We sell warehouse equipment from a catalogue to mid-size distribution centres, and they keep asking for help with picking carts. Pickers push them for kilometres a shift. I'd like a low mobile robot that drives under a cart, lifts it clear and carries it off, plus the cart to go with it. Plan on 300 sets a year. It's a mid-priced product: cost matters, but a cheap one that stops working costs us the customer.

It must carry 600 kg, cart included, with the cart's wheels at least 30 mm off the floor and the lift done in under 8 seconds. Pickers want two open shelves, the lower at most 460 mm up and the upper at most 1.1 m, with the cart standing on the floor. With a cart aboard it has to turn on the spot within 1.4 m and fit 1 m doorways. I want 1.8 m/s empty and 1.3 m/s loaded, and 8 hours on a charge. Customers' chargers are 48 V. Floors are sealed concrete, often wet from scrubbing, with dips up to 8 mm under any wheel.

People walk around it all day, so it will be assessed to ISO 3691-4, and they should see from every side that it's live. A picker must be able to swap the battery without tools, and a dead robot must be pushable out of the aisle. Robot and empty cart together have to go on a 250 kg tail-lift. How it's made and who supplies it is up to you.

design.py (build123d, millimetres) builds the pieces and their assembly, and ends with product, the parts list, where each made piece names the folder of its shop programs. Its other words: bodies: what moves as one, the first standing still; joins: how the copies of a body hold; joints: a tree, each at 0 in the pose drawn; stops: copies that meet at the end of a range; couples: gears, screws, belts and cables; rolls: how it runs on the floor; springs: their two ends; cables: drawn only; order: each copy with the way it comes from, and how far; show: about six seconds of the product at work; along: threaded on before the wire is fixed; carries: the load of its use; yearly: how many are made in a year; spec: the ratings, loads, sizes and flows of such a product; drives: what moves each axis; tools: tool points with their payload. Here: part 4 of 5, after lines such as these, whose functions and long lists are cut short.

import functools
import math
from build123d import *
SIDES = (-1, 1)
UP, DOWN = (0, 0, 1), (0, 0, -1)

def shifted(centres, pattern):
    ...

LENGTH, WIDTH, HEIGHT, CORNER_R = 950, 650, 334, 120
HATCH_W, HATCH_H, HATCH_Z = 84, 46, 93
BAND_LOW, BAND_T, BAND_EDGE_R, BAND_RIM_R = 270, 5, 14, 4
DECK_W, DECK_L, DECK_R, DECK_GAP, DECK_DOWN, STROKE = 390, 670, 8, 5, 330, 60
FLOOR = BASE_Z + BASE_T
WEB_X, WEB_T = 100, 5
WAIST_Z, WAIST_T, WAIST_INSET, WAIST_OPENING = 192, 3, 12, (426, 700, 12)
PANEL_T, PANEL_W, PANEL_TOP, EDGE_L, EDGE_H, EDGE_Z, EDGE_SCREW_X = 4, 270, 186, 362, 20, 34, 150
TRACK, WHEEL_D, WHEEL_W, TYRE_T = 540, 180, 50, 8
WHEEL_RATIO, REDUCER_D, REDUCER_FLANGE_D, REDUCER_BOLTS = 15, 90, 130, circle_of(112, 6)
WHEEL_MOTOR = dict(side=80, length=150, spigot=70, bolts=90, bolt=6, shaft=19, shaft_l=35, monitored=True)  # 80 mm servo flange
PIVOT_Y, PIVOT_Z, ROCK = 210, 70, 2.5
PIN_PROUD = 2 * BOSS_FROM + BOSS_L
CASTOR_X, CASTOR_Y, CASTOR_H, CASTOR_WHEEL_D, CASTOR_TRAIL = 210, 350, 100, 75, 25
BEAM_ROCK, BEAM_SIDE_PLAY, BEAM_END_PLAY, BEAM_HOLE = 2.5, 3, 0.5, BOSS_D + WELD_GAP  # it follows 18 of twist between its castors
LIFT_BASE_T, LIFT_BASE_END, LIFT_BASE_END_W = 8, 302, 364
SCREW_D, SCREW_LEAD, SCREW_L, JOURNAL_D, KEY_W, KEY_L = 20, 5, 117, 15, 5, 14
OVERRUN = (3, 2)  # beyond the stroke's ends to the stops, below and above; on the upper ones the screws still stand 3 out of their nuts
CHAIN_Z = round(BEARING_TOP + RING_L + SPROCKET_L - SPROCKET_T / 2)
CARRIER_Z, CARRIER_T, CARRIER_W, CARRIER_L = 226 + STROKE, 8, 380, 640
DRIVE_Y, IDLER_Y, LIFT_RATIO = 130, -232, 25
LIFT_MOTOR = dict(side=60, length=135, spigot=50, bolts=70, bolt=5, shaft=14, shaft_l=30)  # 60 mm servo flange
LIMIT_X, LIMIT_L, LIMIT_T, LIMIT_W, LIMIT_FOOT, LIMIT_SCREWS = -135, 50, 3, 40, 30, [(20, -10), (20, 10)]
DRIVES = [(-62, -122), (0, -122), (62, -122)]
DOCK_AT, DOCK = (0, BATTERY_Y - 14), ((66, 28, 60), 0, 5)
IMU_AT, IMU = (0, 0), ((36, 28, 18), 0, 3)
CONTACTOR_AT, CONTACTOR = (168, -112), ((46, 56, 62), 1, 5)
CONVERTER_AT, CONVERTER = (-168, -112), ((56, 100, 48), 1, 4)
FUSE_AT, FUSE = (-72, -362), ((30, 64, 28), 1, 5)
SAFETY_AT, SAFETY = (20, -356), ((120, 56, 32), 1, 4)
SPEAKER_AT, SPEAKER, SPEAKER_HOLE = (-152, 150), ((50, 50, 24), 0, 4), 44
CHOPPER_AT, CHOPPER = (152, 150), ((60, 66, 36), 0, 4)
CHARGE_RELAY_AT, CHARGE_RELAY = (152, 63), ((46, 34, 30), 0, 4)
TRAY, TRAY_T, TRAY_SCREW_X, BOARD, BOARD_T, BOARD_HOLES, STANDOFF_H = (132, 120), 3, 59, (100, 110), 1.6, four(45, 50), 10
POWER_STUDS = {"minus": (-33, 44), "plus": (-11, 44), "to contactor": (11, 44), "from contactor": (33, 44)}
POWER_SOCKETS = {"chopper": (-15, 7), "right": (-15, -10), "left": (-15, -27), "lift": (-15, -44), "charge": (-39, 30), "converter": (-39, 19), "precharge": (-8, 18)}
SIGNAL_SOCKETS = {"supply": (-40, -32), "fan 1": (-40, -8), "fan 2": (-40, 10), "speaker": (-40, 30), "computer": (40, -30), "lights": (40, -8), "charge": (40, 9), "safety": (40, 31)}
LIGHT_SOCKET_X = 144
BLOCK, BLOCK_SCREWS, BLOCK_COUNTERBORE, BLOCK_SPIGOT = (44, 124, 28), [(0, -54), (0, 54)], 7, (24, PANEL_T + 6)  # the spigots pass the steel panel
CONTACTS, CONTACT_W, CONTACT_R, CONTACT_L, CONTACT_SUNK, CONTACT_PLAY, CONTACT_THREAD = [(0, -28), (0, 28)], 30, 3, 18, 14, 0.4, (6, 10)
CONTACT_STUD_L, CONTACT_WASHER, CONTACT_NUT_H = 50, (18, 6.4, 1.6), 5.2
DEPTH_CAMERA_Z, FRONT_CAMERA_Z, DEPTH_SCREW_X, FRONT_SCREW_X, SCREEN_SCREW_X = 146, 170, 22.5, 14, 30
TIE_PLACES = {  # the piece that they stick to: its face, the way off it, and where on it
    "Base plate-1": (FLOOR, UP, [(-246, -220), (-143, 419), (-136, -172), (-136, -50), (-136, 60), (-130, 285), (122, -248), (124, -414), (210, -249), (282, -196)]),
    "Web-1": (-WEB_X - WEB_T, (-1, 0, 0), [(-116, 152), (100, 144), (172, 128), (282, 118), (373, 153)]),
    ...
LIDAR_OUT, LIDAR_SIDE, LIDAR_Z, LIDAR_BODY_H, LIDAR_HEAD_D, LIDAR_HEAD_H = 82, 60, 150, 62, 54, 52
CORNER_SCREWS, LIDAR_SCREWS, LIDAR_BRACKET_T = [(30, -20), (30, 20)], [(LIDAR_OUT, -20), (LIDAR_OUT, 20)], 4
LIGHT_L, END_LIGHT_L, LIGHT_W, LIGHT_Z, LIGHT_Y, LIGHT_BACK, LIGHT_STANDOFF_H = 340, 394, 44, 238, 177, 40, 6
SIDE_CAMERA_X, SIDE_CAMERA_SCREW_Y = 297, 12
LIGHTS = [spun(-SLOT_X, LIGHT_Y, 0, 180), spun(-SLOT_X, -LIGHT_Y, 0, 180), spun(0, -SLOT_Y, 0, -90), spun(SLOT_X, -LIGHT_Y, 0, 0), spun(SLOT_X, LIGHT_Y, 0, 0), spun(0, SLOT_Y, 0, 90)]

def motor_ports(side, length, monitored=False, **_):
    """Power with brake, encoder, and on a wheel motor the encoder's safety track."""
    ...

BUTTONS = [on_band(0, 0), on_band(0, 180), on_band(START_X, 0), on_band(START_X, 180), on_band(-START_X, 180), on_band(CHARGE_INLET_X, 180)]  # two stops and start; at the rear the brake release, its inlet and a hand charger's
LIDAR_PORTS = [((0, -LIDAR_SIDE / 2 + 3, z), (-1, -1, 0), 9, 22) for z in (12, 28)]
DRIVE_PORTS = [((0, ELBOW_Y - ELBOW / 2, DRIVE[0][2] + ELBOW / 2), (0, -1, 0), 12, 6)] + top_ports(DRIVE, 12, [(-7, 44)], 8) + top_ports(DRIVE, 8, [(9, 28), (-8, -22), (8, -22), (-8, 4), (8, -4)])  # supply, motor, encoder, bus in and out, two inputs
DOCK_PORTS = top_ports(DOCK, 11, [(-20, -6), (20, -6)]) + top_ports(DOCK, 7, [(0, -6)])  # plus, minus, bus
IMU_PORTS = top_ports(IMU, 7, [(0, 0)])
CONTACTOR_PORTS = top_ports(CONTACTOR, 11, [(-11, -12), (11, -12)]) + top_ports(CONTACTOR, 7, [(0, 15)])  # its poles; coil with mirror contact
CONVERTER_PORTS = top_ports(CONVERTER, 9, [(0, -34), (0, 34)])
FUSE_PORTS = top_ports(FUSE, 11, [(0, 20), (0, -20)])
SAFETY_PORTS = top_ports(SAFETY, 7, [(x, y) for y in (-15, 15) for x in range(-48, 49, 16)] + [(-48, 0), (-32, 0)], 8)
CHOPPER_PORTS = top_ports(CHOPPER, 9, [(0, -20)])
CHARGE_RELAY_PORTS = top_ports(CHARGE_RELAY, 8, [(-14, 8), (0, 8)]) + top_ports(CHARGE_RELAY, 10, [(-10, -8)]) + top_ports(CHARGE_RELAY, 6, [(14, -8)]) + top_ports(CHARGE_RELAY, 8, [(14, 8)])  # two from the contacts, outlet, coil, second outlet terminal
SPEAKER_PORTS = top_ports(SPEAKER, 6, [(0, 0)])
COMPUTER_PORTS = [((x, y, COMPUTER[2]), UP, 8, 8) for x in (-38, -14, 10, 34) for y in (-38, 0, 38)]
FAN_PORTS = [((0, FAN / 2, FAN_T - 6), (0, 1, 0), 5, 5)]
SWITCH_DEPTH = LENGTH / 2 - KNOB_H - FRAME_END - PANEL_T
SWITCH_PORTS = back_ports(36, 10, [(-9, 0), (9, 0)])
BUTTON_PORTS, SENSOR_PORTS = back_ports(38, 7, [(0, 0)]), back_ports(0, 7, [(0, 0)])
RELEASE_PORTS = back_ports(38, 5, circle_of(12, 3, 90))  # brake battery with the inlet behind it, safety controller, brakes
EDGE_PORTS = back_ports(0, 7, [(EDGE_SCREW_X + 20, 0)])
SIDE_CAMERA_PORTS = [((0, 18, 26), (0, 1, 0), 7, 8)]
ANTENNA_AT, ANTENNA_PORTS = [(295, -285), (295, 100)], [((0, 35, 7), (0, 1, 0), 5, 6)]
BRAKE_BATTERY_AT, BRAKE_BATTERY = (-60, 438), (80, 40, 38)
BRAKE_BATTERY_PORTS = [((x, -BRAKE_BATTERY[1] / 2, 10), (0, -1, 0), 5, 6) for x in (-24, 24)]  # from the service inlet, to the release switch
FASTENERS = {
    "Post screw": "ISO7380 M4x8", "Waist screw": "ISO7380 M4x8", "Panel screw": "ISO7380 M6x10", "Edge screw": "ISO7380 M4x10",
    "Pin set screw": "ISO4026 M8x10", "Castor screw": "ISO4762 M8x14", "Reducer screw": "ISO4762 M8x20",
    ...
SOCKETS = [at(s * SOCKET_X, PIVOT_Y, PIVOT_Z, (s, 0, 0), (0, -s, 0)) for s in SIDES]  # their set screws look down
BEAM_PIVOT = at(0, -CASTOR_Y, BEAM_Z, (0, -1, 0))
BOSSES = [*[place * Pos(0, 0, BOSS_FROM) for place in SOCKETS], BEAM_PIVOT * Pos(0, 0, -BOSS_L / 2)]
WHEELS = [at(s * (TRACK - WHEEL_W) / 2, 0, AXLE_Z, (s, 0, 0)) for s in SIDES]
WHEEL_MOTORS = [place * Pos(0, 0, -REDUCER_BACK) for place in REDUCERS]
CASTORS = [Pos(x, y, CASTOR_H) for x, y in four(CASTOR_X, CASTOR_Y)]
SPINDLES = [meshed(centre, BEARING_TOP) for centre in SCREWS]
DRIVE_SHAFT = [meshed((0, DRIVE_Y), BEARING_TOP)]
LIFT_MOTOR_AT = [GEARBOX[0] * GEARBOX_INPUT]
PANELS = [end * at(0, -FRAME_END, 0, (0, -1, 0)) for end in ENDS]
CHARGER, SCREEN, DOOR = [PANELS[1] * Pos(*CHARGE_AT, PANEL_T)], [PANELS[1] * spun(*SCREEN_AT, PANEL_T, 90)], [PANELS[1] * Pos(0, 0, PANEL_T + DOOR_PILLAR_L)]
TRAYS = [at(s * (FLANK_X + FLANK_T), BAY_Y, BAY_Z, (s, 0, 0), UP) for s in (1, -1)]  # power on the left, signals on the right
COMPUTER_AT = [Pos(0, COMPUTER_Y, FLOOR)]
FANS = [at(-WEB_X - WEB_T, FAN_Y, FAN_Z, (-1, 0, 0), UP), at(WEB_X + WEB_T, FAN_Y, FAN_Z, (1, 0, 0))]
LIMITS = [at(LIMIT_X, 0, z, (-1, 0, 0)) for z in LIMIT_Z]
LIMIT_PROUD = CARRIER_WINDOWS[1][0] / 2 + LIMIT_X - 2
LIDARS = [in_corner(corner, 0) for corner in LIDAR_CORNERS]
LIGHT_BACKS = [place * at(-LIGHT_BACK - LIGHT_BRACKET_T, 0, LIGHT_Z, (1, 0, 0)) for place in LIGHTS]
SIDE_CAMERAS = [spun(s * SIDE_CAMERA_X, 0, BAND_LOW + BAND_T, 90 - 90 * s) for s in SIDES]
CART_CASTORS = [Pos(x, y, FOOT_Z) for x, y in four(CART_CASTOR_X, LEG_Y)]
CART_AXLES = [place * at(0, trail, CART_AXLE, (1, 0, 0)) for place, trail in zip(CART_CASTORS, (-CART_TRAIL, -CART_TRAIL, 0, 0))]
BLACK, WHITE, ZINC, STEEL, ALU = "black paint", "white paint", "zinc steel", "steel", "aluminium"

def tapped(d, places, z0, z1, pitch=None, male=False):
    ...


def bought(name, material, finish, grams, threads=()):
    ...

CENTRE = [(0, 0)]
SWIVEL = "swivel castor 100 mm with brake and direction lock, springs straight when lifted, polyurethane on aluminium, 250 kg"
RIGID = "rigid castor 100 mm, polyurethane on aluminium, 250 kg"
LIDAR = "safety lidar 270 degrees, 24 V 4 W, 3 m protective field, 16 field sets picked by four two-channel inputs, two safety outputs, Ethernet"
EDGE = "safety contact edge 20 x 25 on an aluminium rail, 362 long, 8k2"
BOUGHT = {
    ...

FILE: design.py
    "Battery dock": bought("blind-mate battery connector 48 V 150 A with CAN pins, floating 2.5 each way", "PA6-GF30", "grey plastic", 160),
    "Servo drive": bought("servo drive 48 V 25 A, 60 A peak, CANopen, with safe torque off, brake output with a release terminal, and limit inputs", ALU, BLACK, 420),
    "Inertial sensor": bought("inertial sensor, 6 axes, USB 5 V", ALU, "#c0281e paint", 30),
    "Contactor": bought("DC contactor 48 V 150 A with mirror contact, coil 24 V 2 W with suppressor", "PBT-GF30", "black plastic", 280),
    "Brake chopper": bought("brake chopper 48 V, on at 57 V, 40 A, with its resistor for 3 kJ a stop and 50 W", ALU, ALU, 300),
    "Charge relay": bought("charge relay 48 V 40 A with reverse-blocking diode, coil 24 V 2 W", "PBT-GF30", "black plastic", 90),
    "Converter": bought("DC/DC converter 48 V to 24 V, 200 W, isolated, with under-voltage lock-out: off after 10 s under 44 V, on over 47 V", ALU, ALU, 420),
    "Main fuse": bought("fuse holder with fuse 58 V 100 A", "PA6-GF30", "black plastic", 70),
    "Safety controller": bought("safety controller 24 V 5 W, two channels, with speed monitor for two encoders, timed outputs, four two-channel outputs for lidar field sets and CAN", "PC", "#e0b010 plastic", 260),
    "Speaker": bought("splash-proof speaker with amplifier 24 V 5 W", "ABS", "black plastic", 70),
    "Computer": bought("navigation computer 12 V 40 W, fanless, with Wi-Fi, Ethernet, USB and CAN", ALU, "dark grey paint", 950),
    "Fan": bought("fan 60 x 25, 24 V 2 W", "PBT-GF30", "black plastic", 60), "Fan filter": bought("filter guard 60 x 60 with fleece", "PA6", "black plastic", 10),
    "Main switch": bought("battery isolator switch 48 V 150 A, for a 22 mm hole", "PA6-GF30", "grey plastic", 70, tapped(22, CENTRE, 4, -2, 1, True)),
    "Stop button": bought("emergency stop button 22 mm, two break contacts, 24 V", "PA6", "#b0142c plastic", 40, tapped(22, CENTRE, -16, 0, 1, True)),
    "Start button": bought("push button 22 mm with white lamp, 24 V", "PC", "white plastic", 30, tapped(22, CENTRE, -16, 0, 1, True)),
    "Release switch": bought("key switch 22 mm, two make contacts and one break contact, 24 V", "PA6", "black plastic", 50, tapped(22, CENTRE, -16, 0, 1, True)),
    "Service inlet": bought("panel inlet 22 mm, two poles, 24 V 5 A, with blocking diode", "PA6", "black plastic", 20, tapped(22, CENTRE, -16, 0, 1, True)),
    "Charge inlet": bought("keyed panel inlet 22 mm with cap, for a hand charger, two poles, 58 V 10 A, with blocking diode and fuse", "PA6", "black plastic", 40, tapped(22, CENTRE, -16, 0, 1, True)),
    "Panel nut": bought("panel nut M22 x 1", "PA6", "grey plastic", 2, tapped(22, CENTRE, 0, 4, 1)),
    "Edge rail": bought(EDGE, ALU, "dark grey paint", 130, tapped(4, [(s * EDGE_SCREW_X, 0) for s in SIDES], 0, 10)), "Edge rubber": bought(EDGE, "rubber EPDM", "black rubber", 130),
    "Depth camera": bought("stereo depth camera, USB 5 V 2 W", ALU, BLACK, 70, tapped(3, [(s * DEPTH_SCREW_X, 0) for s in SIDES], 0, 8)),
    "Front camera": bought("camera, USB 5 V 1 W", ALU, BLACK, 30, tapped(3, [(s * FRONT_SCREW_X, 0) for s in SIDES], 0, 8)),
    "Side camera": bought("positioning camera, USB 5 V 1 W", ALU, BLACK, 55, tapped(3, [(0, s * SIDE_CAMERA_SCREW_Y) for s in SIDES], 0, 8)),
    "Setup screen": bought("display 3.5 inch, USB 5 V 1 W", "ABS", "black plastic", 80, tapped(3, [(s * SCREEN_SCREW_X, 0) for s in SIDES], 0, 8)),
    "Lidar": bought(LIDAR, ALU, "#1c2c8c paint", 220, tapped(4, shifted([(-LIDAR_OUT, 0)], LIDAR_SCREWS), 0, 9)), "Lidar hood": bought(LIDAR, "PC", "black plastic", 50),
    "Antenna": bought("Wi-Fi antenna, self-adhesive", "ABS", "black plastic", 12),
    "Brake battery": bought("brake release battery, eight lithium cells CR123A in a case with regulator for 23 V 1 A and blocking diode", "ABS", "black plastic", 190),  # rests while the robot's own 24 V is there
    "Load sign": bought("self-adhesive sign 160 x 50, upper shelf 275 kg at most", "PC", "#e0b010 plastic", 5),
    "Battery buffer": bought("rubber buffer 30 x 30 with M6 thread", "rubber NR", "black rubber", 35, tapped(6, CENTRE, 0, 12)),
    "Tube plug": bought("ribbed tube plug 40 x 25", "LDPE", "white plastic", 4), "Bearer plug": bought("ribbed tube plug 25 x 25", "LDPE", "white plastic", 3),
    **{name: bought(f"edge trim for {t} mm plate, cut to length", "rubber EPDM", "black rubber", grams) for name, t, grams in (("Wall trim", WEB_T, 10), ("Lift base trim", LIFT_BASE_T, 35), ("Waist trim", WAIST_T, 70))},
    "Tie mount": bought("self-adhesive cable tie mount 19 x 19", "PA6", "black plastic", 1),
    "Beam plug": bought("ribbed tube plug 60 x 40", "LDPE", "black plastic", 9),
    "Swivel plate": bought(SWIVEL, STEEL, "blackened steel", 330), "Swivel fork": bought(SWIVEL, STEEL, "blackened steel", 520), "Rigid fork": bought(RIGID, STEEL, "blackened steel", 640),
    "Swivel wheel": bought(SWIVEL, ALU, ALU, 300), "Swivel tread": bought(SWIVEL, "TPU", "#5a2028 plastic", 130),
    "Rigid wheel": bought(RIGID, ALU, ALU, 300), "Rigid tread": bought(RIGID, "TPU", "#5a2028 plastic", 130),
    "Dowel": {"bought": "ISO2338 6x16"}, "Board standoff": {"bought": "STANDOFF M3x10"}, "Light standoff": {"bought": "STANDOFF M3x6"},
    "Docking plate nut": {"bought": "ISO7040 M5"}, "Flange nut": {"bought": "ISO7040 M6"}, "Cart castor nut": {"bought": "ISO7040 M8"}, "Contact nut": {"bought": "ISO4032 M6"},
    **{name: {"bought": size} for name, size in FASTENERS.items()},
    "Cart castor screw": {"bought": FASTENERS["Cart castor screw"], "finish": "blackened steel"},
}


def some(piece, first, last=None):
    return [f"{piece}-{k}" for k in range(first, (last or first) + 1)]


def nth(piece, k, count=1):
    """The k-th set of count copies."""
    return some(piece, (k - 1) * count + 1, k * count)


def each(k, *pieces):
    return [f"{piece}-{k}" for piece in pieces]


def put(copies, way=UP, travel=200, **more):
    return {"put": [copies] if isinstance(copies, str) else copies, "from": list(way), "travel": travel, **more}


def group(name, steps, way=UP, travel=300):
    return [{"group": name, "steps": [{"put": steps[0]["put"]}, *steps[1:]]}, put("@" + name, way, travel)]


def turned_by(place, way=UP):
    return [round(v, 4) for v in (place * Pos(*way)).position - place.position]


def against(way):
    return [-v for v in way]


FRONT, REAR = (0, -1, 0), (0, 1, 0)
OUT = {1: (-1, 0, 0), 2: (1, 0, 0)}  # right, left
END = {1: FRONT, 2: REAR}
HAND = {1: "right", 2: "left"}
SHELLS = ["End shell-1", "Rear shell-1"]


def tie_mounts(host):
    hosts = [name for name, (_, _, places) in TIE_PLACES.items() for _ in places]
    return [f"Tie mount-{k}" for k, name in enumerate(hosts, 1) if name == host]


def tie_step(host, travel=10):
    way = TIE_PLACES[host][1]
    return put(tie_mounts(host), way, travel) if way[2] else {"put": tie_mounts(host), "path": [[travel * v for v in way], [0, 0, 120]]}


def bush_steps(k):
    way = turned_by(BOSSES[k - 1])
    return [put(f"Pivot bush-{2 * k - 1}", against(way), 40), put(f"Pivot bush-{2 * k}", way, 40)]


def pivot_steps(k):
    return [put(f"Pivot pin-{k}", OUT[k]), put(f"Pin set screw-{k}", turned_by(SOCKETS[k - 1], (0, 1, 0)), 50)]


def castor_steps(k):
    return [put(each(k, "Castor plate", "Castor fork", "Castor wheels"), DOWN, 130), put(nth("Castor screw", k, 4), DOWN, 60)]


def rocker_steps(k):
    out, inward = OUT[k], against(OUT[k])
    return [*group(f"{HAND[k]} rocker", [
        put(f"Rocker-{k}"), put(f"Rocker boss-{k}", out, 80), put(f"Castor pad-{k + 2}", DOWN, 40), put(f"Spring seat-{k}", UP, 60), *bush_steps(k),
        put(f"Rocker spring-{k}", UP, 40), put(each(k, "Wheel reducer", "Wheel reducer input", "Wheel reducer output"), inward, 90), put(nth("Reducer screw", k, 6), out, 80),
        put(each(k, "Wheel motor", "Wheel motor rotor"), inward, 60), put(nth("Wheel motor screw", k, 4), inward, 180),
        *group(f"{HAND[k]} wheel", [put(f"Wheel hub-{k}"), {"put": [f"Tyre-{k}"], "in_place": "poured"}], out, 80), put(nth("Wheel screw", k, 6), out, 40),
    ], out, 320), *pivot_steps(k), *castor_steps(k + 2), put(f"Spring cap-{k}", UP, 30), put(nth("Spring screw", k, 2), DOWN, 170)]


def tray_steps(k, board_copy, way):
    return [*group(f"tray {k}", [put(f"Board tray-{k}"), put(nth("Board standoff", k, 4), against(way), 20), put(board_copy, way, 30), put(nth("Board screw", k, 4), way, 20)], way, 300), put(nth("Tray screw", k, 2), way, 30)]


def key_way(place):
    return turned_by(place, (1, 0, 0))


LIFT_STEPS = [
    put("Lift base-1"), {"put": ["Lift base trim-1"], "in_place": "threaded"}, put(some("Bearing housing", 1, 4), UP, 40),
    *[put(each(k, "Bearing outer rings", "Bearing inner rings"), UP, 40) for k in range(1, 5)],
    put(some("Bearing cap", 1, 4), UP, 30), put(some("Housing screw", 1, 16), UP, 40),
    *[step for k in range(1, 5) for step in group(f"spindle {k}", [
        put(each(k, "Ball screw", "Ball nut")), put(f"Spindle ring-{3 * k - 2}", DOWN, 70), put(f"Key-{k}", key_way(SPINDLES[k - 1]), 20), put(f"Sprocket-{k}", DOWN, 70), put(f"Spindle ring-{3 * k - 1}", DOWN, 50)], UP, 60)],
    put(some("Spindle ring", 3, 12)[::3], DOWN, 30),
    put(some("Locknut", 1, 4), DOWN, 30), put(some("Guide foot", 1, 4), UP, 40), put(some("Guide shaft", 1, 4), UP, 50),
    put(some("Stop collar", 1, 4), DOWN, 20), put(some("Guide foot screw", 1, 4), DOWN, 50),
    put("Tensioner slide-1", UP, 30), put(some("Tensioner screw", 1, 2), UP, 40), put("Idler spacer-1", UP, 30), put(["Idler bearing-1", "Idler sprocket-1"], UP, 30), put("Idler screw-1", UP, 50),
    put("Jack block-1", UP, 30), put(some("Jack block screw", 1, 2), UP, 40), put("Jack screw-1", FRONT, 70), put(some("Motor post", 1, 4), UP, 30),
    *group("lift drive", [
        put(each(1, "Lift reducer", "Lift reducer input", "Lift reducer output")), put("Motor plate-1", DOWN, 70), put(some("Gearbox screw", 1, 4), DOWN, 60),
        put("Key-5", key_way(DRIVE_SHAFT[0]), 20), put("Sprocket-5", DOWN, 40), put("Sprocket washer-1", DOWN, 20), put("Sprocket screw-1", DOWN, 20),
        put(each(1, "Lift motor", "Lift motor rotor"), FRONT, 50), put(some("Lift motor screw", 1, 4), FRONT, 160)], UP, 160),
    put(some("Motor post screw", 1, 4), UP, 120), {"put": ["Chain-1"], "in_place": "threaded"},
    put("Limit bracket-1", UP, 160), put(some("Limit screw", 1, 2), UP, 160),
    put(some("Limit switch", 1, 2), OUT[2], 30), put(["Limit nut-1", "Limit nut-3"], OUT[1], 30), put(["Limit nut-2", "Limit nut-4"], OUT[2], 50),
]


def panel_steps(k, *more):
    way, inward = END[k], against(END[k])
    return [*group(f"panel {k}", [*([put("Front panel-1")], [put("Rear panel-1"), put(some("Door pillar", 1, 2), REAR, 20)])[k - 1], put(each(k, "Edge rail", "Edge rubber"), way, 30), put(nth("Edge screw", k, 2), inward, 20), *more], way, 100), put(nth("Panel screw", k, 4), way, 40)]


def light_steps(k):
    out, board_copy = turned_by(LIGHTS[k - 1], (1, 0, 0)), f"Light board-{k - k // 3}" if k % 3 else f"End light board-{k // 3}"
    return [{"group": f"light {k}", "steps": [{"put": [f"Light bracket-{k}"]}, put(nth("Light standoff", k, 2), against(out), 20), put(board_copy, out, 20), put(nth("Board screw", k + 4, 2), out, 20)]},
            put(f"@light {k}", UP, 150)]


def button_steps(k, button):
    out = turned_by(BUTTONS[k - 1])
    return [put(button, out, 70), put(f"Panel nut-{k + 1}", against(out), 50)]


CART_STEPS = [
    put("Side rail-1"), put(some("Cross rail", 2, 4), OUT[2], 40), put("Side rail-2", OUT[2], 40), put(some("Tall post", 1, 2), FRONT, 40), put(some("Short post", 1, 2), REAR, 40),
    put(["Cross rail-1", "Cross rail-5"], DOWN, 60), put(some("Bearer", 1, 2), DOWN, 40), put(some("Leg", 1, 4), DOWN, 40),
    put(some("Brace", 1, 2) + some("Brace", 5, 6), OUT[1], 40), put(some("Brace", 3, 4) + some("Brace", 7, 8), OUT[2], 40), put(some("Leg rail", 1, 2), DOWN, 200),
    put(some("Foot plate", 1, 4), DOWN, 30), put(some("Gusset", 1, 2) + some("Gusset", 5, 6), OUT[1], 60), put(some("Gusset", 3, 4) + some("Gusset", 7, 8), OUT[2], 60),
    put("Lower tray-1", UP, 800), put(some("Side rail", 3, 4), UP, 240), put(some("Cross rail", 6, 8), UP, 240), put("Upper tray-1", UP, 220), put("Handle-1", UP, 50), put(some("Tube plug", 1, 4), UP, 30),
    *[put(nth("Bearer plug", k, 2), END[k], 30) for k in (1, 2)],
    *[step for k in (1, 2) for step in (put(nth("Crush sleeve", k, 5), against(OUT[k]), 40), put(f"Docking plate-{k}", against(OUT[k]), 30), put(nth("Docking plate screw", k, 5), OUT[k], 50), put(nth("Docking plate nut", k, 5), against(OUT[k]), 20))],
    *[put(each(k, "Swivel plate", "Swivel fork", "Swivel wheel", "Swivel tread"), DOWN, 30) for k in (1, 2)], *[put(each(k, "Rigid fork", "Rigid wheel", "Rigid tread"), DOWN, 30) for k in (1, 2)],
    *[put(some("Cart castor nut", k, 16)[::2], OUT[k], 25) for k in (1, 2)], put(some("Cart castor screw", 1, 16), UP, 30),
    *[put(f"Load sign-{k}", OUT[k], 30) for k in (1, 2)],
]

ORDER = [
    {"put": ["Base plate-1"]}, put(some("Web", 1, 2)), put(some("End strip", 1, 4)), put(some("Battery stop", 1, 2), UP, 160),
    put(some("Tray lug", 1, 4), UP, 160), put(some("Beam cheek", 1, 2), UP, 80), put(some("Outrigger", 1, 2)), put(some("Flank", 1, 2)), *[put(each(k, "Pin socket", "Stop bar", "Spring shelf"), OUT[k]) for k in (1, 2)], put(some("Lift lug", 1, 4), UP, 40),
    put(some("Wheel wall", 1, 2) + some("Castor wall", 1, 2)),
    *group("castor beam", [put("Castor beam-1"), put(some("Castor pad", 1, 2), DOWN, 40), put("Rocker boss-3", FRONT, 80), *bush_steps(3), *[put(f"Beam plug-{k}", OUT[k], 30) for k in (1, 2)]], UP, 120),
    put("Beam pin-1", FRONT, 120), put(some("Beam pin screw", 1, 2), FRONT, 40),
    {"put": some("Wall trim", 1, 4), "in_place": "threaded"}, tie_step("Base plate-1", 200),  # edge trim is a strip, pushed on along the edge
    *[step for k in (1, 2) for step in (put(f"Battery rail-{k}"), put(nth("Rail screw", k, 4), against(OUT[k]), 30))],
    put(some("Fan", 1, 2)), put(some("Fan filter", 1, 2)), *[put(nth("Fan screw", k, 2), OUT[k], 40) for k in (1, 2)],
    put(each(1, "Battery dock", "Inertial sensor", "Contactor", "Converter", "Speaker", "Brake chopper", "Charge relay")),
    put(some("Unit screw M3", 1, 2) + some("Unit screw M4", 1, 8) + some("Unit screw M5", 1, 4), UP, 20), tie_step("Web-1"), tie_step("Web-2"),
    *rocker_steps(1), *rocker_steps(2), *castor_steps(1), *castor_steps(2),
    *group("lift", LIFT_STEPS), put(some("Dowel", 1, 2), UP, 30), put(some("Lift bolt", 1, 8), UP, 40),
    *group("carrier", [put("Carrier-1"), put(some("Deck pillar", 1, 6), UP, 20), put(some("Pillar screw", 1, 6), DOWN, 30)], UP, 100),
    put(some("Nut screw", 1, 24), UP, 40), put(some("Flange nut", 1, 24), DOWN, 15),
    put(some("Linear bush", 1, 4), UP, 80), put(some("Bush screw", 1, 16), UP, 30), put(some("Stop collar", 5, 8), UP, 20), put(some("Collar screw", 1, 4), UP, 30),
    *tray_steps(1, "Power board-1", OUT[2]), *tray_steps(2, "Signal board-1", OUT[1]),
    put(some("Side post", 1, 4) + some("End post", 1, 4)), put(some("Post screw", 1, 12), UP, 20),
    *panel_steps(1, put(["Depth camera-1", "Front camera-1"], FRONT, 30), put(some("Sensor screw", 1, 4), REAR, 20),
                 *group("main switch", [put("Switch panel-1"), put("Main switch-1", REAR, 60), put("Panel nut-1", FRONT, 20)], FRONT, 60), put(some("Switch panel screw", 1, 2), FRONT, 40)),
    *panel_steps(2, put(["Setup screen-1", "Charge block-1"], REAR, 30), put(some("Sensor screw", 5, 6), FRONT, 20), put(some("Block screw", 1, 2), REAR, 40),
                 put(some("Charge contact", 1, 2), REAR, 40), put(some("Contact stud", 1, 2), FRONT, 60), put(some("Contact washer", 1, 2), FRONT, 30), *[put(nth("Contact nut", k, 2), FRONT, 30) for k in (1, 2)]),
    *group("waist", [
        put("Waist plate-1"), {"put": ["Waist trim-1"], "in_place": "threaded"}, tie_step("Waist plate-1"),
        put(some("Lidar bracket", 1, 2), DOWN, 30), put(some("Lidar shroud", 1, 2), UP, 30), put(some("Shroud screw", 1, 4), UP, 90),
        put(some("Top pillar", 1, 4), UP, 90), put(some("Top pillar screw", 1, 4), DOWN, 25),
        *[put(each(k, "Lidar", "Lidar hood"), turned_by(LIDARS[k - 1], (1, 0, 0)), 90) for k in (1, 2)], put(some("Lidar screw", 1, 4), DOWN, 20)]),
    put(some("Waist screw", 1, 8), UP, 20), put(some("Corner filler", 1, 2)), put(some("Corner screw", 1, 4), UP, 20), put(some("Side diffuser", 1, 2) + some("End diffuser", 1, 2)),
    *[step for k in range(1, 7) for step in light_steps(k)], put(some("Light screw", 1, 12), UP, 20),
    *[step for k in (1, 2) for step in group(f"end shell {k}", [put(SHELLS[k - 1]), put(f"Window-{k}", against(END[k]), 20)], END[k])],
    *[step for k in (1, 2) for step in (put(f"Side panel-{k}", OUT[k], 100), put(f"Kick strip-{k}", OUT[k], 20))],
    *[put(nth("Shell screw", k, 4), END[k], 20) for k in (1, 2)], *[put(nth("Shell screw", 2 + k, 4) + nth("Shell screw", 8 + k, 2) + nth("Shell screw", 10 + k, 2), OUT[k], 20) for k in (1, 2)],
    *group("band", [
        put("Band-1"), tie_step("Band-1"), *button_steps(1, "Stop button-1"), *button_steps(2, "Stop button-2"), *button_steps(3, "Start button-1"),
        *button_steps(4, "Release switch-1"), *button_steps(5, "Service inlet-1"), *button_steps(6, "Charge inlet-1"),
        *[put(f"Side camera-{k}", against(OUT[k]), 80) for k in (1, 2)], put(some("Camera screw", 1, 4), DOWN, 20), put([*some("Antenna", 1, 2), "Brake battery-1"], UP, 80),
        put(some("Band spacer", 1, 10), UP, 80), put(some("Band screw", 1, 10), DOWN, 20), put("Top plate-1", UP, 30), put(some("Top screw", 1, 10), UP, 20)], UP, 150),
    put(some("Top screw", 11, 14), UP, 20),
    *group("deck", [put("Deck-1"), put("Deck skirt-1", DOWN, 30), put("Deck skirt-2", DOWN, 80), put(some("Thrust tube", 1, 4), DOWN, 80), put("Deck mat-1", UP, 20)], UP, 100), put(some("Deck screw", 1, 6), UP, 30),
    *group("electronics", [
        put("Electronics tray-1"), put(some("Servo drive", 1, 3) + each(1, "Computer", "Main fuse", "Safety controller"), UP, 30),
        put(some("Unit screw M4", 9, 16) + some("Unit screw M5", 5, 6) + nth("Tray screw", 3, 2), UP, 20)], DOWN, 140), put(some("Electronics tray screw", 1, 4), DOWN, 20),
    put("Battery-1", REAR, 450), *group("door", [put("Battery door-1"), put(some("Battery buffer", 1, 2), FRONT, 20), put(some("Buffer screw", 1, 2), REAR, 20)], REAR, 60), put(some("Door screw", 1, 2), REAR, 30),
    *group("cart", CART_STEPS, UP, 400),
]


def joined(kind, first, others):
    return [[first, other, kind] for other in others]


def paired(kind, firsts, seconds):
    """Each of the firsts with its share of the seconds."""
    share = len(seconds) // len(firsts)
    return [[firsts[k // share], second, kind] for k, second in enumerate(seconds)]


# Welds are MAG fillets, stitched on the long seams. The mat is glued with contact adhesive; windows, kick strips, antennas, tie mounts and the brake battery with acrylic foam tape
JOINS = [
    *joined("weld", "Base plate-1", some("Web", 1, 2) + some("Flank", 1, 2) + some("Outrigger", 1, 2) + some("Tray lug", 1, 4) + some("End strip", 1, 4) + some("Battery stop", 1, 2) + some("Wheel wall", 1, 2) + some("Castor wall", 1, 2)),

    *[join for k in (1, 2) for join in joined("weld", f"Web-{k}", [*some("Beam cheek", 1, 2), *each(k, "Outrigger", "End strip", "Lift lug", "Pin socket", "Stop bar"), *each(k + 2, "End strip", "Lift lug")])],
    *[join for k in (1, 2) for join in joined("weld", f"Flank-{k}", each(k, "Outrigger", "Lift lug", "Pin socket", "Stop bar", "Spring shelf", "Wheel wall") + each(k + 2, "Lift lug"))],
    *[join for host in TIE_PLACES for join in joined("glue", host, tie_mounts(host))],
    *joined("weld", "Castor beam-1", [*some("Castor pad", 1, 2), "Rocker boss-3"]), *joined("weld", "Rear panel-1", some("Door pillar", 1, 2)),
    *[join for k in (1, 2) for join in joined("weld", f"Rocker-{k}", [f"Rocker boss-{k}", f"Castor pad-{k + 2}", f"Spring seat-{k}"])],
    *paired("press", some("Rocker boss", 1, 3), some("Pivot bush", 1, 6)), *paired("overmould", some("Tyre", 1, 2), some("Wheel hub", 1, 2)),
    *paired("clamp", some("Wheel reducer input", 1, 2), some("Wheel motor rotor", 1, 2)), ["Lift reducer input-1", "Lift motor rotor-1", "clamp"],
    ["Lift lug-2", "Dowel-1", "press"], ["Lift lug-4", "Dowel-2", "press"],
    *paired("press", some("Board tray", 1, 2), some("Board standoff", 1, 8)), *paired("press", some("Light bracket", 1, 6), some("Light standoff", 1, 12)),
    *joined("weld", "Deck-1", some("Deck skirt", 1, 2) + some("Thrust tube", 1, 4)), ["Deck skirt-1", "Deck skirt-2", "weld"], ["Deck-1", "Deck mat-1", "glue"],
    *paired("glue", SHELLS, some("Window", 1, 2)), *paired("glue", some("Side panel", 1, 2), some("Kick strip", 1, 2)), *joined("glue", "Band-1", [*some("Antenna", 1, 2), "Brake battery-1"]), *joined("glue", "Upper tray-1", some("Load sign", 1, 2)),
    *[join for k in (1, 2) for join in joined("weld", f"Tall post-{k}", [f"Side rail-{k}", f"Side rail-{k + 2}", "Cross rail-1", "Cross rail-6", "Handle-1", "Lower tray-1", "Upper tray-1"])],
    *[join for k in (1, 2) for join in joined("weld", f"Short post-{k}", [f"Side rail-{k}", f"Side rail-{k + 2}", "Cross rail-5", "Cross rail-8", "Lower tray-1", "Upper tray-1"])],
    *[join for k in (1, 2) for join in joined("weld", f"Side rail-{k}", [*some("Cross rail", 2, 4), f"Leg-{k}", f"Leg-{k + 2}", *nth("Brace", k, 2), *nth("Brace", k + 2, 2), "Lower tray-1"])],
    *[join for k in (1, 2) for join in joined("weld", f"Side rail-{k + 2}", ["Cross rail-7", "Upper tray-1"]) + joined("weld", f"Bearer-{k}", some("Cross rail", 2, 4)) + joined("weld", f"Leg rail-{k}", [f"Leg-{k}", f"Leg-{k + 2}"])],
    *[join for k in range(1, 5) for join in joined("weld", f"Leg-{k}", [f"Foot plate-{k}", *nth("Brace", k, 2), *nth("Gusset", k, 2)]) + joined("weld", f"Foot plate-{k}", nth("Gusset", k, 2))],
    *paired("press", some("Tall post", 1, 2) + some("Short post", 1, 2), some("Tube plug", 1, 4)),
    *paired("press", some("Bearer", 1, 2) * 2, some("Bearer plug", 1, 4)), *joined("press", "Castor beam-1", some("Beam plug", 1, 2)),
]


def on_castor(k):
    return [f"Castor pad-{k}", f"Castor plate-{k}", *nth("Castor screw", k, 4)]


CART_PIECES = {"Tall post": 2, "Short post": 2, "Tube plug": 4, "Side rail": 4, "Cross rail": 8, "Bearer": 2, "Handle": 1, "Lower tray": 1, "Upper tray": 1, "Load sign": 2, "Leg": 4, "Brace": 8, "Leg rail": 2, "Foot plate": 4,
               "Gusset": 8, "Bearer plug": 4, "Crush sleeve": 10, "Docking plate": 2, "Docking plate screw": 10, "Docking plate nut": 10, "Swivel plate": 2, "Rigid fork": 2, "Cart castor screw": 16, "Cart castor nut": 16}
DECK_PIECES = {"Ball nut": 4, "Carrier": 1, "Nut screw": 24, "Flange nut": 24, "Thrust tube": 4, "Linear bush": 4, "Bush screw": 16, "Deck pillar": 6, "Pillar screw": 6, "Deck": 1, "Deck skirt": 2, "Deck mat": 1, "Deck screw": 6}
BODIES = {
    "frame": ["Base plate-1"],
    "castor beam": ["Castor beam-1", "Rocker boss-3", *nth("Pivot bush", 3, 2), *some("Beam plug", 1, 2), *on_castor(1), *on_castor(2)],
    **{f"{HAND[k]} rocker": each(k, "Rocker", "Rocker boss", "Spring seat", "Wheel reducer", "Wheel motor") + nth("Pivot bush", k, 2) + nth("Reducer screw", k, 6) + nth("Wheel motor screw", k, 4) + on_castor(k + 2) for k in HAND},
    **{f"{HAND[k]} wheel": each(k, "Wheel reducer output", "Wheel hub", "Tyre") + nth("Wheel screw", k, 6) for k in HAND},
    **{f"{HAND[k]} rotor": each(k, "Wheel motor rotor", "Wheel reducer input") for k in HAND},
    **{f"castor fork {k}": [f"Castor fork-{k}"] for k in range(1, 5)}, **{f"castor wheels {k}": [f"Castor wheels-{k}"] for k in range(1, 5)},
    "deck": [copy for piece, count in DECK_PIECES.items() for copy in some(piece, 1, count)],
    **{f"spindle {k}": each(k, "Ball screw", "Bearing inner rings", "Locknut", "Key", "Sprocket") + nth("Spindle ring", k, 3) for k in range(1, 5)},
    "drive sprocket": ["Lift reducer output-1", "Key-5", "Sprocket-5", "Sprocket washer-1", "Sprocket screw-1"],
    "lift rotor": ["Lift motor rotor-1", "Lift reducer input-1"], "idler": ["Idler sprocket-1"],
    "cart": [copy for piece, count in CART_PIECES.items() for copy in some(piece, 1, count)],
    **{f"cart fork {k}": [f"Swivel fork-{k}"] for k in (1, 2)},
    **{f"cart wheel {k}": each(k, "Swivel wheel", "Swivel tread") for k in (1, 2)}, **{f"cart wheel {k + 2}": each(k, "Rigid wheel", "Rigid tread") for k in (1, 2)},
}


def hinge(name, on, place, axis, **more):
    return {"name": name, "type": "hinge", "on": on, "moves": name, "at": [round(v, 3) for v in place.position], "axis": list(axis), **more}


ACROSS = (1, 0, 0)
CASTOR_ON = {1: "castor beam", 2: "castor beam", 3: "right rocker", 4: "left rocker"}
JOINTS = [
    *[hinge(f"{HAND[k]} rocker", "frame", SOCKETS[k - 1] * Pos(0, 0, PIN_PROUD / 2), ACROSS, range=[-ROCK, ROCK], holds_by="load") for k in HAND],  # greased; the floor sets them
    hinge("castor beam", "frame", BEAM_PIVOT, REAR, range=[-BEAM_ROCK, BEAM_ROCK], holds_by="load"),
    *[hinge(f"{HAND[k]} wheel", f"{HAND[k]} rocker", WHEELS[k - 1] * Pos(0, 0, WHEEL_W / 2), ACROSS) for k in HAND],
    *[hinge(f"{HAND[k]} rotor", f"{HAND[k]} rocker", WHEEL_MOTORS[k - 1], ACROSS) for k in HAND],
    *[hinge(f"castor fork {k}", on, CASTORS[k - 1], UP) for k, on in CASTOR_ON.items()],
    *[hinge(f"castor wheels {k}", f"castor fork {k}", CASTORS[k - 1] * Pos(0, CASTOR_TRAIL, CASTOR_WHEEL_D / 2 - CASTOR_H), ACROSS) for k in CASTOR_ON],
    {"name": "lift", "type": "slide", "on": "frame", "moves": "deck", "at": [0, 0, CARRIER_Z], "axis": list(UP), "range": [-STROKE - OVERRUN[0], OVERRUN[1]]},  # the sensors end the stroke at -60 and 0
    *[hinge(f"spindle {k}", "frame", SPINDLES[k - 1], UP) for k in range(1, 5)],
    hinge("drive sprocket", "frame", DRIVE_SHAFT[0], UP), hinge("lift rotor", "frame", LIFT_MOTOR_AT[0], REAR), hinge("idler", "frame", Pos(0, IDLER_Y, CHAIN_Z), UP),
    {"name": "cart", "type": "slide", "on": "deck", "moves": "cart", "at": [0, 0, DECK_DOWN + STROKE], "axis": list(UP), "range": [0, HEIGHT], "loose": True},
    # Turned across, these two reach 13 into the robot's lane. Their springs keep them straight on a lifted cart and as it is set down;
    # the depth camera looks down the lane before the robot goes under a cart that was parked by hand
    *[hinge(f"cart fork {k}", "cart", CART_CASTORS[k - 1], UP) for k in (1, 2)],
    *[hinge(f"cart wheel {k}", f"cart fork {k}" if k < 3 else "cart", CART_AXLES[k - 1], ACROSS) for k in range(1, 5)],
]
COUPLES = [
    *[{"follows": f"{HAND[k]} rotor", "drive": f"{HAND[k]} wheel", "ratio": WHEEL_RATIO, "between": each(k, "Wheel reducer input", "Wheel reducer output"), "unit": True} for k in HAND],
    {"follows": "spindle 1", "drive": "lift", "ratio": -360 / SCREW_LEAD, "between": ["Ball screw-1", "Ball nut-1"], "unit": True},  # screws 2 to 4 lift their nuts alike
    *[{"follows": f"spindle {k}", "drive": "spindle 1", "between": [f"Sprocket-{k}", "Sprocket-1"], "belt": "Chain-1"} for k in (2, 3, 4)],
    {"follows": "drive sprocket", "drive": "spindle 2", "between": ["Sprocket-5", "Sprocket-2"], "belt": "Chain-1", "crossed": True},
    {"follows": "idler", "drive": "spindle 1", "between": ["Idler sprocket-1", "Sprocket-1"], "belt": "Chain-1", "crossed": True},
    {"follows": "lift rotor", "drive": "drive sprocket", "ratio": LIFT_RATIO, "between": ["Lift reducer input-1", "Lift reducer output-1"], "unit": True},
]


# ======== The harness
BEND_R = 3.6  # in cable diameters
SOCKET_H = 8  # of the sockets on the boards


def ends(place, ports, body="frame"):
    """Where cables leave these plugs: body, point and way out."""
    return [(body, (place * Pos(Vector(face) + Vector(way).normalized() * length)).position, Vector(turned_by(place, way)).normalized()) for face, way, _, length in ports]


def board_ends(place, sockets):
    return dict(zip(sockets, ends(place, [((x, y, STANDOFF_H + BOARD_T), UP, 0, SOCKET_H) for x, y in sockets.values()])))


def lug_ends(place, studs, z, way):
    """Ring lugs leave their studs sideways."""
    return ends(place, [((x, y, z), way, 0, 4) for x, y in studs])


def cable(d, finish, first, last, *corners):
    """From plug to plug, with its corners rounded."""
    points = [first[1], *map(Vector, corners), last[1]]
    ways = [(b - a).normalized() for a, b in zip(points, points[1:])]
    through = [(first[0], points[0], ways[0])]
    for corner, before, after in zip(points[1:], ways, ways[1:]):
        half = math.radians(before.get_angle(after)) / 2
        leg, inward = BEND_R * d * math.tan(half), BEND_R * d * (1 / math.cos(half) - 1)
        through += [("frame", corner - before * leg, before), ("frame", corner + (after - before).normalized() * inward, (before + after).normalized()), ("frame", corner + after * leg, after)]
    through.append((last[0], points[-1], ways[-1]))
    kept = [p for k, p in enumerate(through) if k in (0, len(through) - 1) or min((p[1] - through[k - 1][1]).length, (p[1] - points[-1]).length) > 1.5]
    return {"d": d, "finish": finish, "through": [[body, [round(v, 2) for v in point], [round(v, 3) for v in way]] for body, point, way in kept]}


def on_floor(place, ports):
    return ends(Pos(*place, FLOOR), ports)


def on_panel(k, z, ports, proud=PANEL_T):
    return ends(PANELS[k] * Pos(0, z, proud), ports)


POWER = {**board_ends(TRAYS[0], POWER_SOCKETS), **dict(zip(POWER_STUDS, lug_ends(TRAYS[0], POWER_STUDS.values(), STANDOFF_H + BOARD_T + SOCKET_H, (0, 1, 0))))}
SIGNAL = board_ends(TRAYS[1], SIGNAL_SOCKETS)
RIGHT_DRIVE, LIFT_DRIVE, LEFT_DRIVE = (dict(zip(("supply", "motor", "encoder", "bus in", "bus out", "input 1", "input 2"), on_floor(place, DRIVE_PORTS))) for place in DRIVES)
RIGHT_MOTOR, LEFT_MOTOR = (ends(WHEEL_MOTORS[k - 1], motor_ports(**WHEEL_MOTOR), f"{HAND[k]} rocker") for k in HAND)
LIFT_MOTOR_ENDS = ends(LIFT_MOTOR_AT[0], motor_ports(**LIFT_MOTOR))
DOCK_ENDS, FUSE_ENDS, CONTACTOR_ENDS = on_floor(DOCK_AT, DOCK_PORTS), on_floor(FUSE_AT, FUSE_PORTS), on_floor(CONTACTOR_AT, CONTACTOR_PORTS)
CONVERTER_ENDS, SAFETY_ENDS, COMPUTER_ENDS = on_floor(CONVERTER_AT, CONVERTER_PORTS), on_floor(SAFETY_AT, SAFETY_PORTS), ends(COMPUTER_AT[0], COMPUTER_PORTS)
SWITCH_ENDS = on_panel(0, HATCH_Z, SWITCH_PORTS, PANEL_T + SWITCH_DEPTH)
CHARGE_ENDS = lug_ends(CHARGER[0], CONTACTS, -BLOCK_SPIGOT[1] - CONTACT_WASHER[2] - CONTACT_NUT_H, (1, 0, 0))
RELAY_ENDS, CHOPPER_END = on_floor(CHARGE_RELAY_AT, CHARGE_RELAY_PORTS), on_floor(CHOPPER_AT, CHOPPER_PORTS)[0]
EDGE_ENDS = [on_panel(k, EDGE_Z, EDGE_PORTS)[0] for k in (0, 1)]
DEPTH_END, FRONT_END = (on_panel(0, z, SENSOR_PORTS)[0] for z in (DEPTH_CAMERA_Z, FRONT_CAMERA_Z))
SCREEN_END, RELEASE_ENDS = ends(SCREEN[0], SENSOR_PORTS)[0], ends(BUTTONS[3], RELEASE_PORTS)
FRONT_LIDAR, REAR_LIDAR = (ends(place * Pos(LIDAR_OUT, 0, LIDAR_Z), LIDAR_PORTS) for place in LIDARS)
BUTTON_ENDS, FAN_ENDS, CAMERA_ENDS = ([ends(place, ports)[0] for place in places] for places, ports in ((BUTTONS, BUTTON_PORTS), (FANS, FAN_PORTS), (SIDE_CAMERAS, SIDE_CAMERA_PORTS)))
ANTENNA_ENDS = [ends(Pos(*place, BAND_LOW + BAND_T), ANTENNA_PORTS)[0] for place in ANTENNA_AT]
BRAKE_BATTERY_ENDS = ends(Pos(*BRAKE_BATTERY_AT, BAND_LOW + BAND_T), BRAKE_BATTERY_PORTS)
LIMIT_ENDS = [ends(place, [((0, 0, LIMIT_PROUD), DOWN, 0, LIMIT_L)])[0] for place in LIMITS]
LIGHT_IN, LIGHT_OUT = ([ends(place, [((0, 0, LIGHT_STANDOFF_H + BOARD_T + 2), (s, 0, 0), 0, LIGHT_SOCKET_X + 4)])[0] for place in LIGHT_BACKS] for s in SIDES)
IMU_END, SPEAKER_END = on_floor(IMU_AT, IMU_PORTS)[0], on_floor(SPEAKER_AT, SPEAKER_PORTS)[0]
RED, DARK, ORANGE, GREEN, GREY, YELLOW, BLUE = (f"{colour} plastic" for colour in ("#c0281e", "black", "#e07818", "#2e8b46", "grey", "#e0b010", "#2850c0"))

# Supply rails
#   48 V battery rail: LiFePO4 pack 48 V 30 Ah (60 A, 150 A for 10 s) > dock > main fuse 100 A > main switch > power board; 49 A at rated load, 141 A with all three drives at their peak.
#   48 V drive rail: power board > contactor 150 A > power board > fuses 60, 60, 40 and 40 A > right, left and lift drive and the brake chopper, which takes a laden stop (0.9 kJ) when the pack is full or cut off.
#     A relay and 22 ohm on the power board charge the drives' capacitors for 0.5 s before the contactor closes.
#   Charging, 20 A: contacts > charge relay with diode > fuse 30 A > battery rail, and on through main switch and main fuse. The contacts are dead until the robot has docked.
#     A hand charger, 10 A: charge inlet with diode and fuse > the relay's outlet terminals, past its contact. It needs no 24 V, and wakes a pack whose management has cut off.
#     The converter's lock-out switches off a robot that is left on, before the pack cuts off.
#   24 V: converter 200 W (8 A), fed ahead of the contactor through 7.5 A > signal board: a 4 A fuse to the safety controller, a 2 A fuse to lights, fans, speaker and charge relay; 4.7 A in all.
#   12 V, 5 A: step-down converter of the signal board > computer (3.3 A). 5 V, 0.9 A a socket: the computer's USB. 3.3 V: the signal board's controller.
# What drives or reads each part, and the cable that reaches it
#   wheel motors (18 A, 54 A peak) and lift motor (10 A, 30 A peak): a servo drive each (25 A, 60 A peak), orange cables
#   their three spring brakes (24 V, 0.4 A each): the drives' brake outputs, one pair in the orange cables
#   their three encoders: the drives' encoder inputs; the wheels' safety tracks: the safety controller, which picks the lidars' fields and limits the speed by them; green cables
#   two limit switches: two-channel inputs of the safety controller, yellow cables; it hands them on to the lift drive over the grey bus
#   two stop buttons, two contact edges, the lidars' safety outputs: two-channel inputs of the safety controller; the start button: its monitored reset; yellow cables
#   the lidars' 24 V and their four pairs of field-set inputs: outputs of the safety controller, in the same thick yellow cables
#     deck down: fields 650 wide that grow with the speed, to 2 m/s; under 0.1 m/s, what the contact edges can stop, a narrow set lets the robot pass between a cart's legs
#     deck up, taken as laden: fields 850 wide that leave out the four legs, to 1.5 m/s; deck at neither sensor: the wheels must stand
#   contactor coil and mirror contact, and the precharge relay: outputs and an input of the safety controller, yellow cables
#   A stop ramps the drives down (SS1), at 1.3 m/s2 with the deck down (1.54 m) and 0.8 with it up (1.41 m); at standstill, or after 2 s, the safety controller takes their torque off over the grey bus, opens the contactor and lets the brakes close
#   release switch: with its key turned the drives have no torque, and the wheels' brakes get 24 V from the safety controller or, with a dead pack, from the brake battery, and from the service inlet once its cells are spent; thin yellow and grey cables
#   battery management: the end of the grey drive bus, at the dock
#   the lidars' scans: the computer's Ethernet, blue cables; four cameras, inertial sensor and setup screen: its USB; two antennas: its radio; black cables
#   charge relay, speaker, two fans and the chain of six light boards: the signal board's controller and switches, grey cables; the last light board's outlet stays empty
# Windows that cables pass are lined with edge trim. No cable crosses the chain or a wheel's well; the wheel motors' cables arch, for the rockers' play
# The leads to the electronics tray are 150 longer than drawn and lie folded over it, so that it can be lowered and unplugged
# Ties hold the cables to the mounts and to each other; they and the ring lugs aren't drawn
CABLES = [
    # 48 V, 16 mm2
    cable(8, RED, FUSE_ENDS[1], SWITCH_ENDS[0], (-72, -382, 93), (-9, -386, 93)),
    cable(8, RED, SWITCH_ENDS[1], POWER["plus"], (9, -352, 93), (133, -245, 93), (226, -245, 84)),
    cable(8, RED, DOCK_ENDS[0], FUSE_ENDS[0], (-20, 35, 132), (-20, -194, 132), (-73, -256, 148), (-79, -290, 97), (-72, -342, 93)),
    cable(8, DARK, DOCK_ENDS[1], POWER["minus"], (20, 35, 130), (20, -4, 130), (92, -98, 130), (92, -254, 102), (170, -254, 102), (226, -254, 62)),
    cable(8, RED, POWER["to contactor"], CONTACTOR_ENDS[0], (226, -245, 106), (157, -245, 106), (157, -166, 132), (157, -124, 132)),
    cable(8, RED, CONTACTOR_ENDS[1], POWER["from contactor"], (179, -124, 141), (148, -177, 141), (148, -242, 112), (226, -247, 128)),
    # 48 V: 2 x 6 mm2 to the wheels' drives, 2 x 4 mm2 to lift drive, chopper and charge relay, 4 mm2 from each charging contact
    cable(9, DARK, POWER["right"], RIGHT_DRIVE["supply"], (291, -150, 80), (291, -189, 34), (227, -249, 34), (115, -249, 34), (84, -227, 80), (-62, -227, 123)),
    cable(9, DARK, POWER["left"], LEFT_DRIVE["supply"], (273, -133, 80), (273, -192, 36), (218, -228, 36), (157, -228, 85), (106, -244, 85), (62, -244, 123)),
    cable(8, DARK, POWER["lift"], LIFT_DRIVE["supply"], (282, -116, 80), (282, -190, 42), (226, -243, 42), (99, -243, 80), (0, -243, 123)),
    cable(8, DARK, POWER["chopper"], CHOPPER_END, (281, -167, 80), (281, -201, 51), (253, -229, 51), (226, -229, 51), (169, -229, 94), (169, -167, 150), (129, -141, 150), (129, 40, 150),
          (152, 130, 102)),
    cable(8, DARK, RELAY_ENDS[2], POWER["charge"], (142, 55, 77), (114, 55, 151), (114, -184, 151), (140, -197, 120), (140, -255, 120), (209, -255, 120), (270, -190, 120), (270, -190, 56)),
    cable(5, RED, CHARGE_ENDS[1], RELAY_ENDS[1], (113, 426, 138), (113, 256, 119), (130, 222, 119), (152, 110, 119), (152, 71, 119)),
    cable(5, DARK, CHARGE_ENDS[0], RELAY_ENDS[0], (113, 426, 82), (113, 243, 107), (131, 222, 107), (138, 71, 118)),
    # 2 x 1.5 mm2 from the hand charger's inlet
    cable(6, DARK, BUTTON_ENDS[5], RELAY_ENDS[4], (171, 385, 300), (145, 342, 265), (145, 342, 165), (160, 290, 128), (166, 71, 128)),
    # 2 x 1.5 mm2 to and from the converter
    cable(6, DARK, POWER["converter"], CONVERTER_ENDS[0], (267, -179, 56), (267, -179, 114), (214, -235, 114), (192, -235, 97), (-101, -235, 97), (-122, -235, 110), (-168, -175, 110),
          (-168, -146, 110)),
    cable(6, DARK, CONVERTER_ENDS[1], SIGNAL["supply"], (-168, -78, 117), (-168, -228, 117), (-264, -228, 69), (-253, -192, 55)),
    # Motors with their brakes, 4 x 2.5 + 2 x 0.5 mm2, and encoders
    cable(8, ORANGE, RIGHT_MOTOR[0], RIGHT_DRIVE["motor"], (-80, 0, 190), (-69, -78, 190)),
    cable(5, GREEN, RIGHT_MOTOR[1], RIGHT_DRIVE["encoder"], (-60, 0, 178), (-60, -66, 178), (-53, -94, 135)),
    cable(8, ORANGE, LEFT_MOTOR[0], LEFT_DRIVE["motor"], (80, 0, 190), (55, -78, 190)),
    cable(5, GREEN, LEFT_MOTOR[1], LEFT_DRIVE["encoder"], (60, 0, 178), (71, -94, 178)),
    cable(8, ORANGE, LIFT_MOTOR_ENDS[0], LIFT_DRIVE["motor"], (77, -33, 278), (77, -78, 225), (-7, -78, 141)),
    cable(5, GREEN, LIFT_MOTOR_ENDS[1], LIFT_DRIVE["encoder"], (65, -53, 278), (65, -94, 210), (9, -94, 155)),
    # The drive bus: CAN, quick stop, safe torque off and 24 V for logic and brakes
    cable(5, GREY, SAFETY_ENDS[9], RIGHT_DRIVE["bus in"], (4, -341, 89), (-8, -284, 117), (-64, -228, 117), (-64, -176, 148), (-70, -144, 148)),
    cable(5, GREY, RIGHT_DRIVE["bus out"], LIFT_DRIVE["bus in"], (-54, -144, 148), (-8, -144, 148)),
    cable(5, GREY, LIFT_DRIVE["bus out"], LEFT_DRIVE["bus in"], (8, -144, 148), (54, -144, 148)),
    cable(5, GREY, LEFT_DRIVE["bus out"], DOCK_ENDS[2], (70, -144, 148), (56, -101, 148), (0, 35, 114)),
    # The stop circuit
    cable(5, GREY, SIGNAL["safety"], SAFETY_ENDS[7], (-255, -129, 135), (-255, -234, 98), (-116, -234, 98), (-28, -341, 98)),
    cable(4, YELLOW, SAFETY_ENDS[12], CONTACTOR_ENDS[2], (52, -341, 74), (60, -313, 105), (169, -192, 111), (168, -97, 117)),
    cable(3, YELLOW, SAFETY_ENDS[13], POWER["precharge"], (68, -341, 81), (108, -251, 81), (195, -251, 78), (252, -193, 78), (252, -178, 87)),
    cable(4, GREEN, RIGHT_MOTOR[2], SAFETY_ENDS[10], (-60, 20, 174), (-54, -7, 174), (-29, -7, 122), (-29, -240, 122), (-29, -240, 92), (20, -341, 92)),
    cable(4, GREEN, LEFT_MOTOR[2], SAFETY_ENDS[11], (60, -20, 174), (48, -72, 174), (68, -166, 134), (68, -267, 134), (66, -290, 134), (98, -316, 89), (36, -341, 90)),
    cable(4, YELLOW, LIMIT_ENDS[0], SAFETY_ENDS[14], (-78, 0, 225), (-78, -60, 214), (-84, -100, 156), (-84, -217, 156), (-47, -297, 94), (-28, -356, 79)),
    cable(4, YELLOW, LIMIT_ENDS[1], SAFETY_ENDS[15], (-78, 0, 295), (-78, -74, 233), (-68, -110, 156), (-75, -216, 156), (-48, -299, 101), (-12, -356, 82)),
    cable(4, YELLOW, BUTTON_ENDS[0], SAFETY_ENDS[3], (0, -385, 300), (36, -342, 265), (36, -342, 182), (36, -408, 182), (36, -408, 103), (20, -371, 103)),
    cable(4, YELLOW, BUTTON_ENDS[1], SAFETY_ENDS[1], (0, 385, 300), (-60, 342, 255), (-112, 342, 180), (-136, 249, 114), (-136, 205, 114), (-136, 157, 146), (-136, -158, 146),
          (-136, -227, 90), (-136, -248, 90), (-121, -248, 71), (-34, -342, 71), (-34, -357, 82), (-12, -371, 82)),
    cable(4, YELLOW, BUTTON_ENDS[2], SAFETY_ENDS[2], (-121, -385, 300), (-121, -342, 265), (-95, -342, 184), (-34, -404, 184), (-34, -404, 80), (4, -371, 80)),
    cable(3, YELLOW, EDGE_ENDS[0], SAFETY_ENDS[6], (170, -420, 34), (123, -420, 32), (123, -279, 32), (68, -279, 83), (68, -371, 83)),
    cable(3, YELLOW, EDGE_ENDS[1], SAFETY_ENDS[8], (-170, 419, 34), (-130, 419, 33), (-130, 200, 33), (-116, 180, 35), (-116, 120, 35), (-130, 94, 35), (-130, -196, 35), (-130, -239, 80),
          (-45, -330, 80), (-12, -341, 80)),
    cable(6, YELLOW, FRONT_LIDAR[0], SAFETY_ENDS[5], (200, -432, 162), (170, -414, 184), (52, -414, 184), (52, -414, 100), (52, -371, 94)),
    cable(6, YELLOW, REAR_LIDAR[0], SAFETY_ENDS[0], (-143, 432, 162), (-113, 396, 162), (-137, 280, 125), (-141, 216, 119), (-126, 168, 146), (-125, -179, 146), (-136, -179, 93),
          (-130, -232, 88), (-28, -371, 87)),
    # The brake release
    cable(3, GREY, BUTTON_ENDS[4], BRAKE_BATTERY_ENDS[0], (-121, 398, 300), (-84, 398, 285)),
    cable(3, GREY, BRAKE_BATTERY_ENDS[1], RELEASE_ENDS[0], (-36, 397, 281), (121, 408, 281), (121, 417, 306)),
    cable(3, YELLOW, RELEASE_ENDS[1], SAFETY_ENDS[4], (126, 385, 297), (126, 342, 265), (126, 330, 125), (126, 239, 125), (142, 209, 125), (142, 108, 125), (142, 50, 156), (142, -153, 156),
          (142, -217, 102), (142, -229, 108), (64, -316, 108), (36, -371, 75)),
    cable(3, GREY, RELEASE_ENDS[2], RIGHT_DRIVE["input 1"], (116, 385, 297), (116, 342, 265), (116, 335, 180), (131, 309, 129), (147, 197, 127), (147, 65, 127), (120, 26, 145), (120, -158, 145),
          (120, -205, 113), (135, -217, 113), (105, -248, 113), (44, -248, 113), (-41, -163, 113), (-41, -143, 140), (-70, -118, 140)),
    cable(3, GREY, RIGHT_DRIVE["input 2"], LEFT_DRIVE["input 1"], (-54, -126, 140), (54, -118, 140)),
    # The computer: 12 V with CAN, Ethernet, USB and antennas
    cable(5, GREY, SIGNAL["computer"], COMPUTER_ENDS[1], (-255, -190, 135), (-255, -224, 112), (-38, -252, 112)),
    cable(5, BLUE, FRONT_LIDAR[1], COMPUTER_ENDS[9], (210, -432, 178), (130, -322, 184), (125, -305, 140), (120, -260, 112), (80, -260, 112), (34, -290, 112)),
    cable(5, BLUE, REAR_LIDAR[1], COMPUTER_ENDS[2], (-113, 432, 178), (-113, 245, 123), (-140, 218, 123), (-112, 191, 123), (-112, 64, 152), (-112, -176, 152), (-130, -211, 119),
          (-130, -237, 119), (-75, -237, 128), (-38, -214, 128)),
    cable(4, DARK, DEPTH_END, COMPUTER_ENDS[3], (0, -418, 146), (-10, -410, 104), (-14, -312, 104), (-14, -290, 104)),
    cable(4, DARK, FRONT_END, COMPUTER_ENDS[6], (0, -412, 170), (12, -410, 104), (10, -290, 104)),
    cable(4, DARK, CAMERA_ENDS[0], COMPUTER_ENDS[4], (-297, -37, 301), (-297, -52, 282), (-246, -228, 282), (-204, -252, 282), (-204, -252, 190), (-185, -252, 123), (-14, -252, 123)),
    cable(4, DARK, CAMERA_ENDS[1], COMPUTER_ENDS[8], (297, 45, 301), (266, 45, 282), (266, -207, 282), (246, -237, 282), (208, -237, 282), (208, -237, 128), (131, -237, 128),
          (105, -237, 113), (60, -214, 113), (10, -214, 113)),
    cable(4, DARK, SCREEN_END, COMPUTER_ENDS[0], (-158, 424, 110), (-113, 388, 110), (-113, 249, 110), (-131, 220, 110), (-117, 145, 146), (-117, -166, 146), (-132, -224, 93),
          (-92, -268, 93), (-92, -290, 112), (-38, -290, 112)),
    cable(4, DARK, IMU_END, COMPUTER_ENDS[5], (0, 0, 70), (-18, -57, 118), (-14, -214, 118)),
    cable(3, DARK, ANTENNA_ENDS[0], COMPUTER_ENDS[10], (295, -229, 282), (266, -229, 282), (249, -243, 282), (203, -243, 282), (203, -243, 132), (162, -252, 132), (34, -252, 101)),
    cable(3, DARK, ANTENNA_ENDS[1], COMPUTER_ENDS[7], (295, 157, 282), (261, 157, 282), (261, -204, 282), (245, -228, 290), (200, -237, 290), (200, -237, 138), (115, -237, 138),
          (115, -252, 122), (10, -252, 122)),
    # 24 V from the signal board
    cable(3, GREY, SIGNAL["charge"], RELAY_ENDS[3], (-246, -151, 135), (-246, -210, 120), (-183, -246, 120), (60, -246, 128), (136, -246, 115), (136, -203, 115), (136, -149, 156),
          (136, 55, 156), (166, 55, 71)),
    cable(3, GREY, SPEAKER_END, SIGNAL["speaker"], (-152, 150, 74), (-136, 139, 74), (-136, 111, 32), (-136, -200, 32), (-136, -214, 47), (-136, -230, 32), (-246, -230, 32),
          (-246, -130, 55)),
    cable(3, GREY, FAN_ENDS[0], SIGNAL["fan 1"], (-124, -86, 105), (-173, -86, 105), (-173, -233, 105), (-234, -233, 105), (-248, -168, 55)),
    cable(3, GREY, FAN_ENDS[1], SIGNAL["fan 2"], (124, -136, 155), (124, -174, 155), (130, -174, 140), (130, -230, 90), (84, -235, 90), (-210, -235, 81), (-246, -203, 81), (-246, -150, 55)),
    cable(3, GREY, SIGNAL["lights"], LIGHT_IN[2], (-246, -168, 135), (-246, -244, 182), (-204, -338, 182), (-204, -338, 238), (-208, -380, 238)),
    cable(3, GREY, LIGHT_OUT[2], LIGHT_IN[3], (205, -380, 238), (230, -355, 238)),
    cable(3, GREY, LIGHT_OUT[3], LIGHT_IN[4]),
    cable(3, GREY, LIGHT_OUT[4], LIGHT_IN[5], (230, 355, 238), (205, 380, 238)),
    cable(3, GREY, LIGHT_OUT[5], LIGHT_IN[0], (-205, 380, 238), (-230, 355, 238)),
    cable(3, GREY, LIGHT_OUT[0], LIGHT_IN[1]),
]

ROBOT_KG, CART_KG = 150, 46
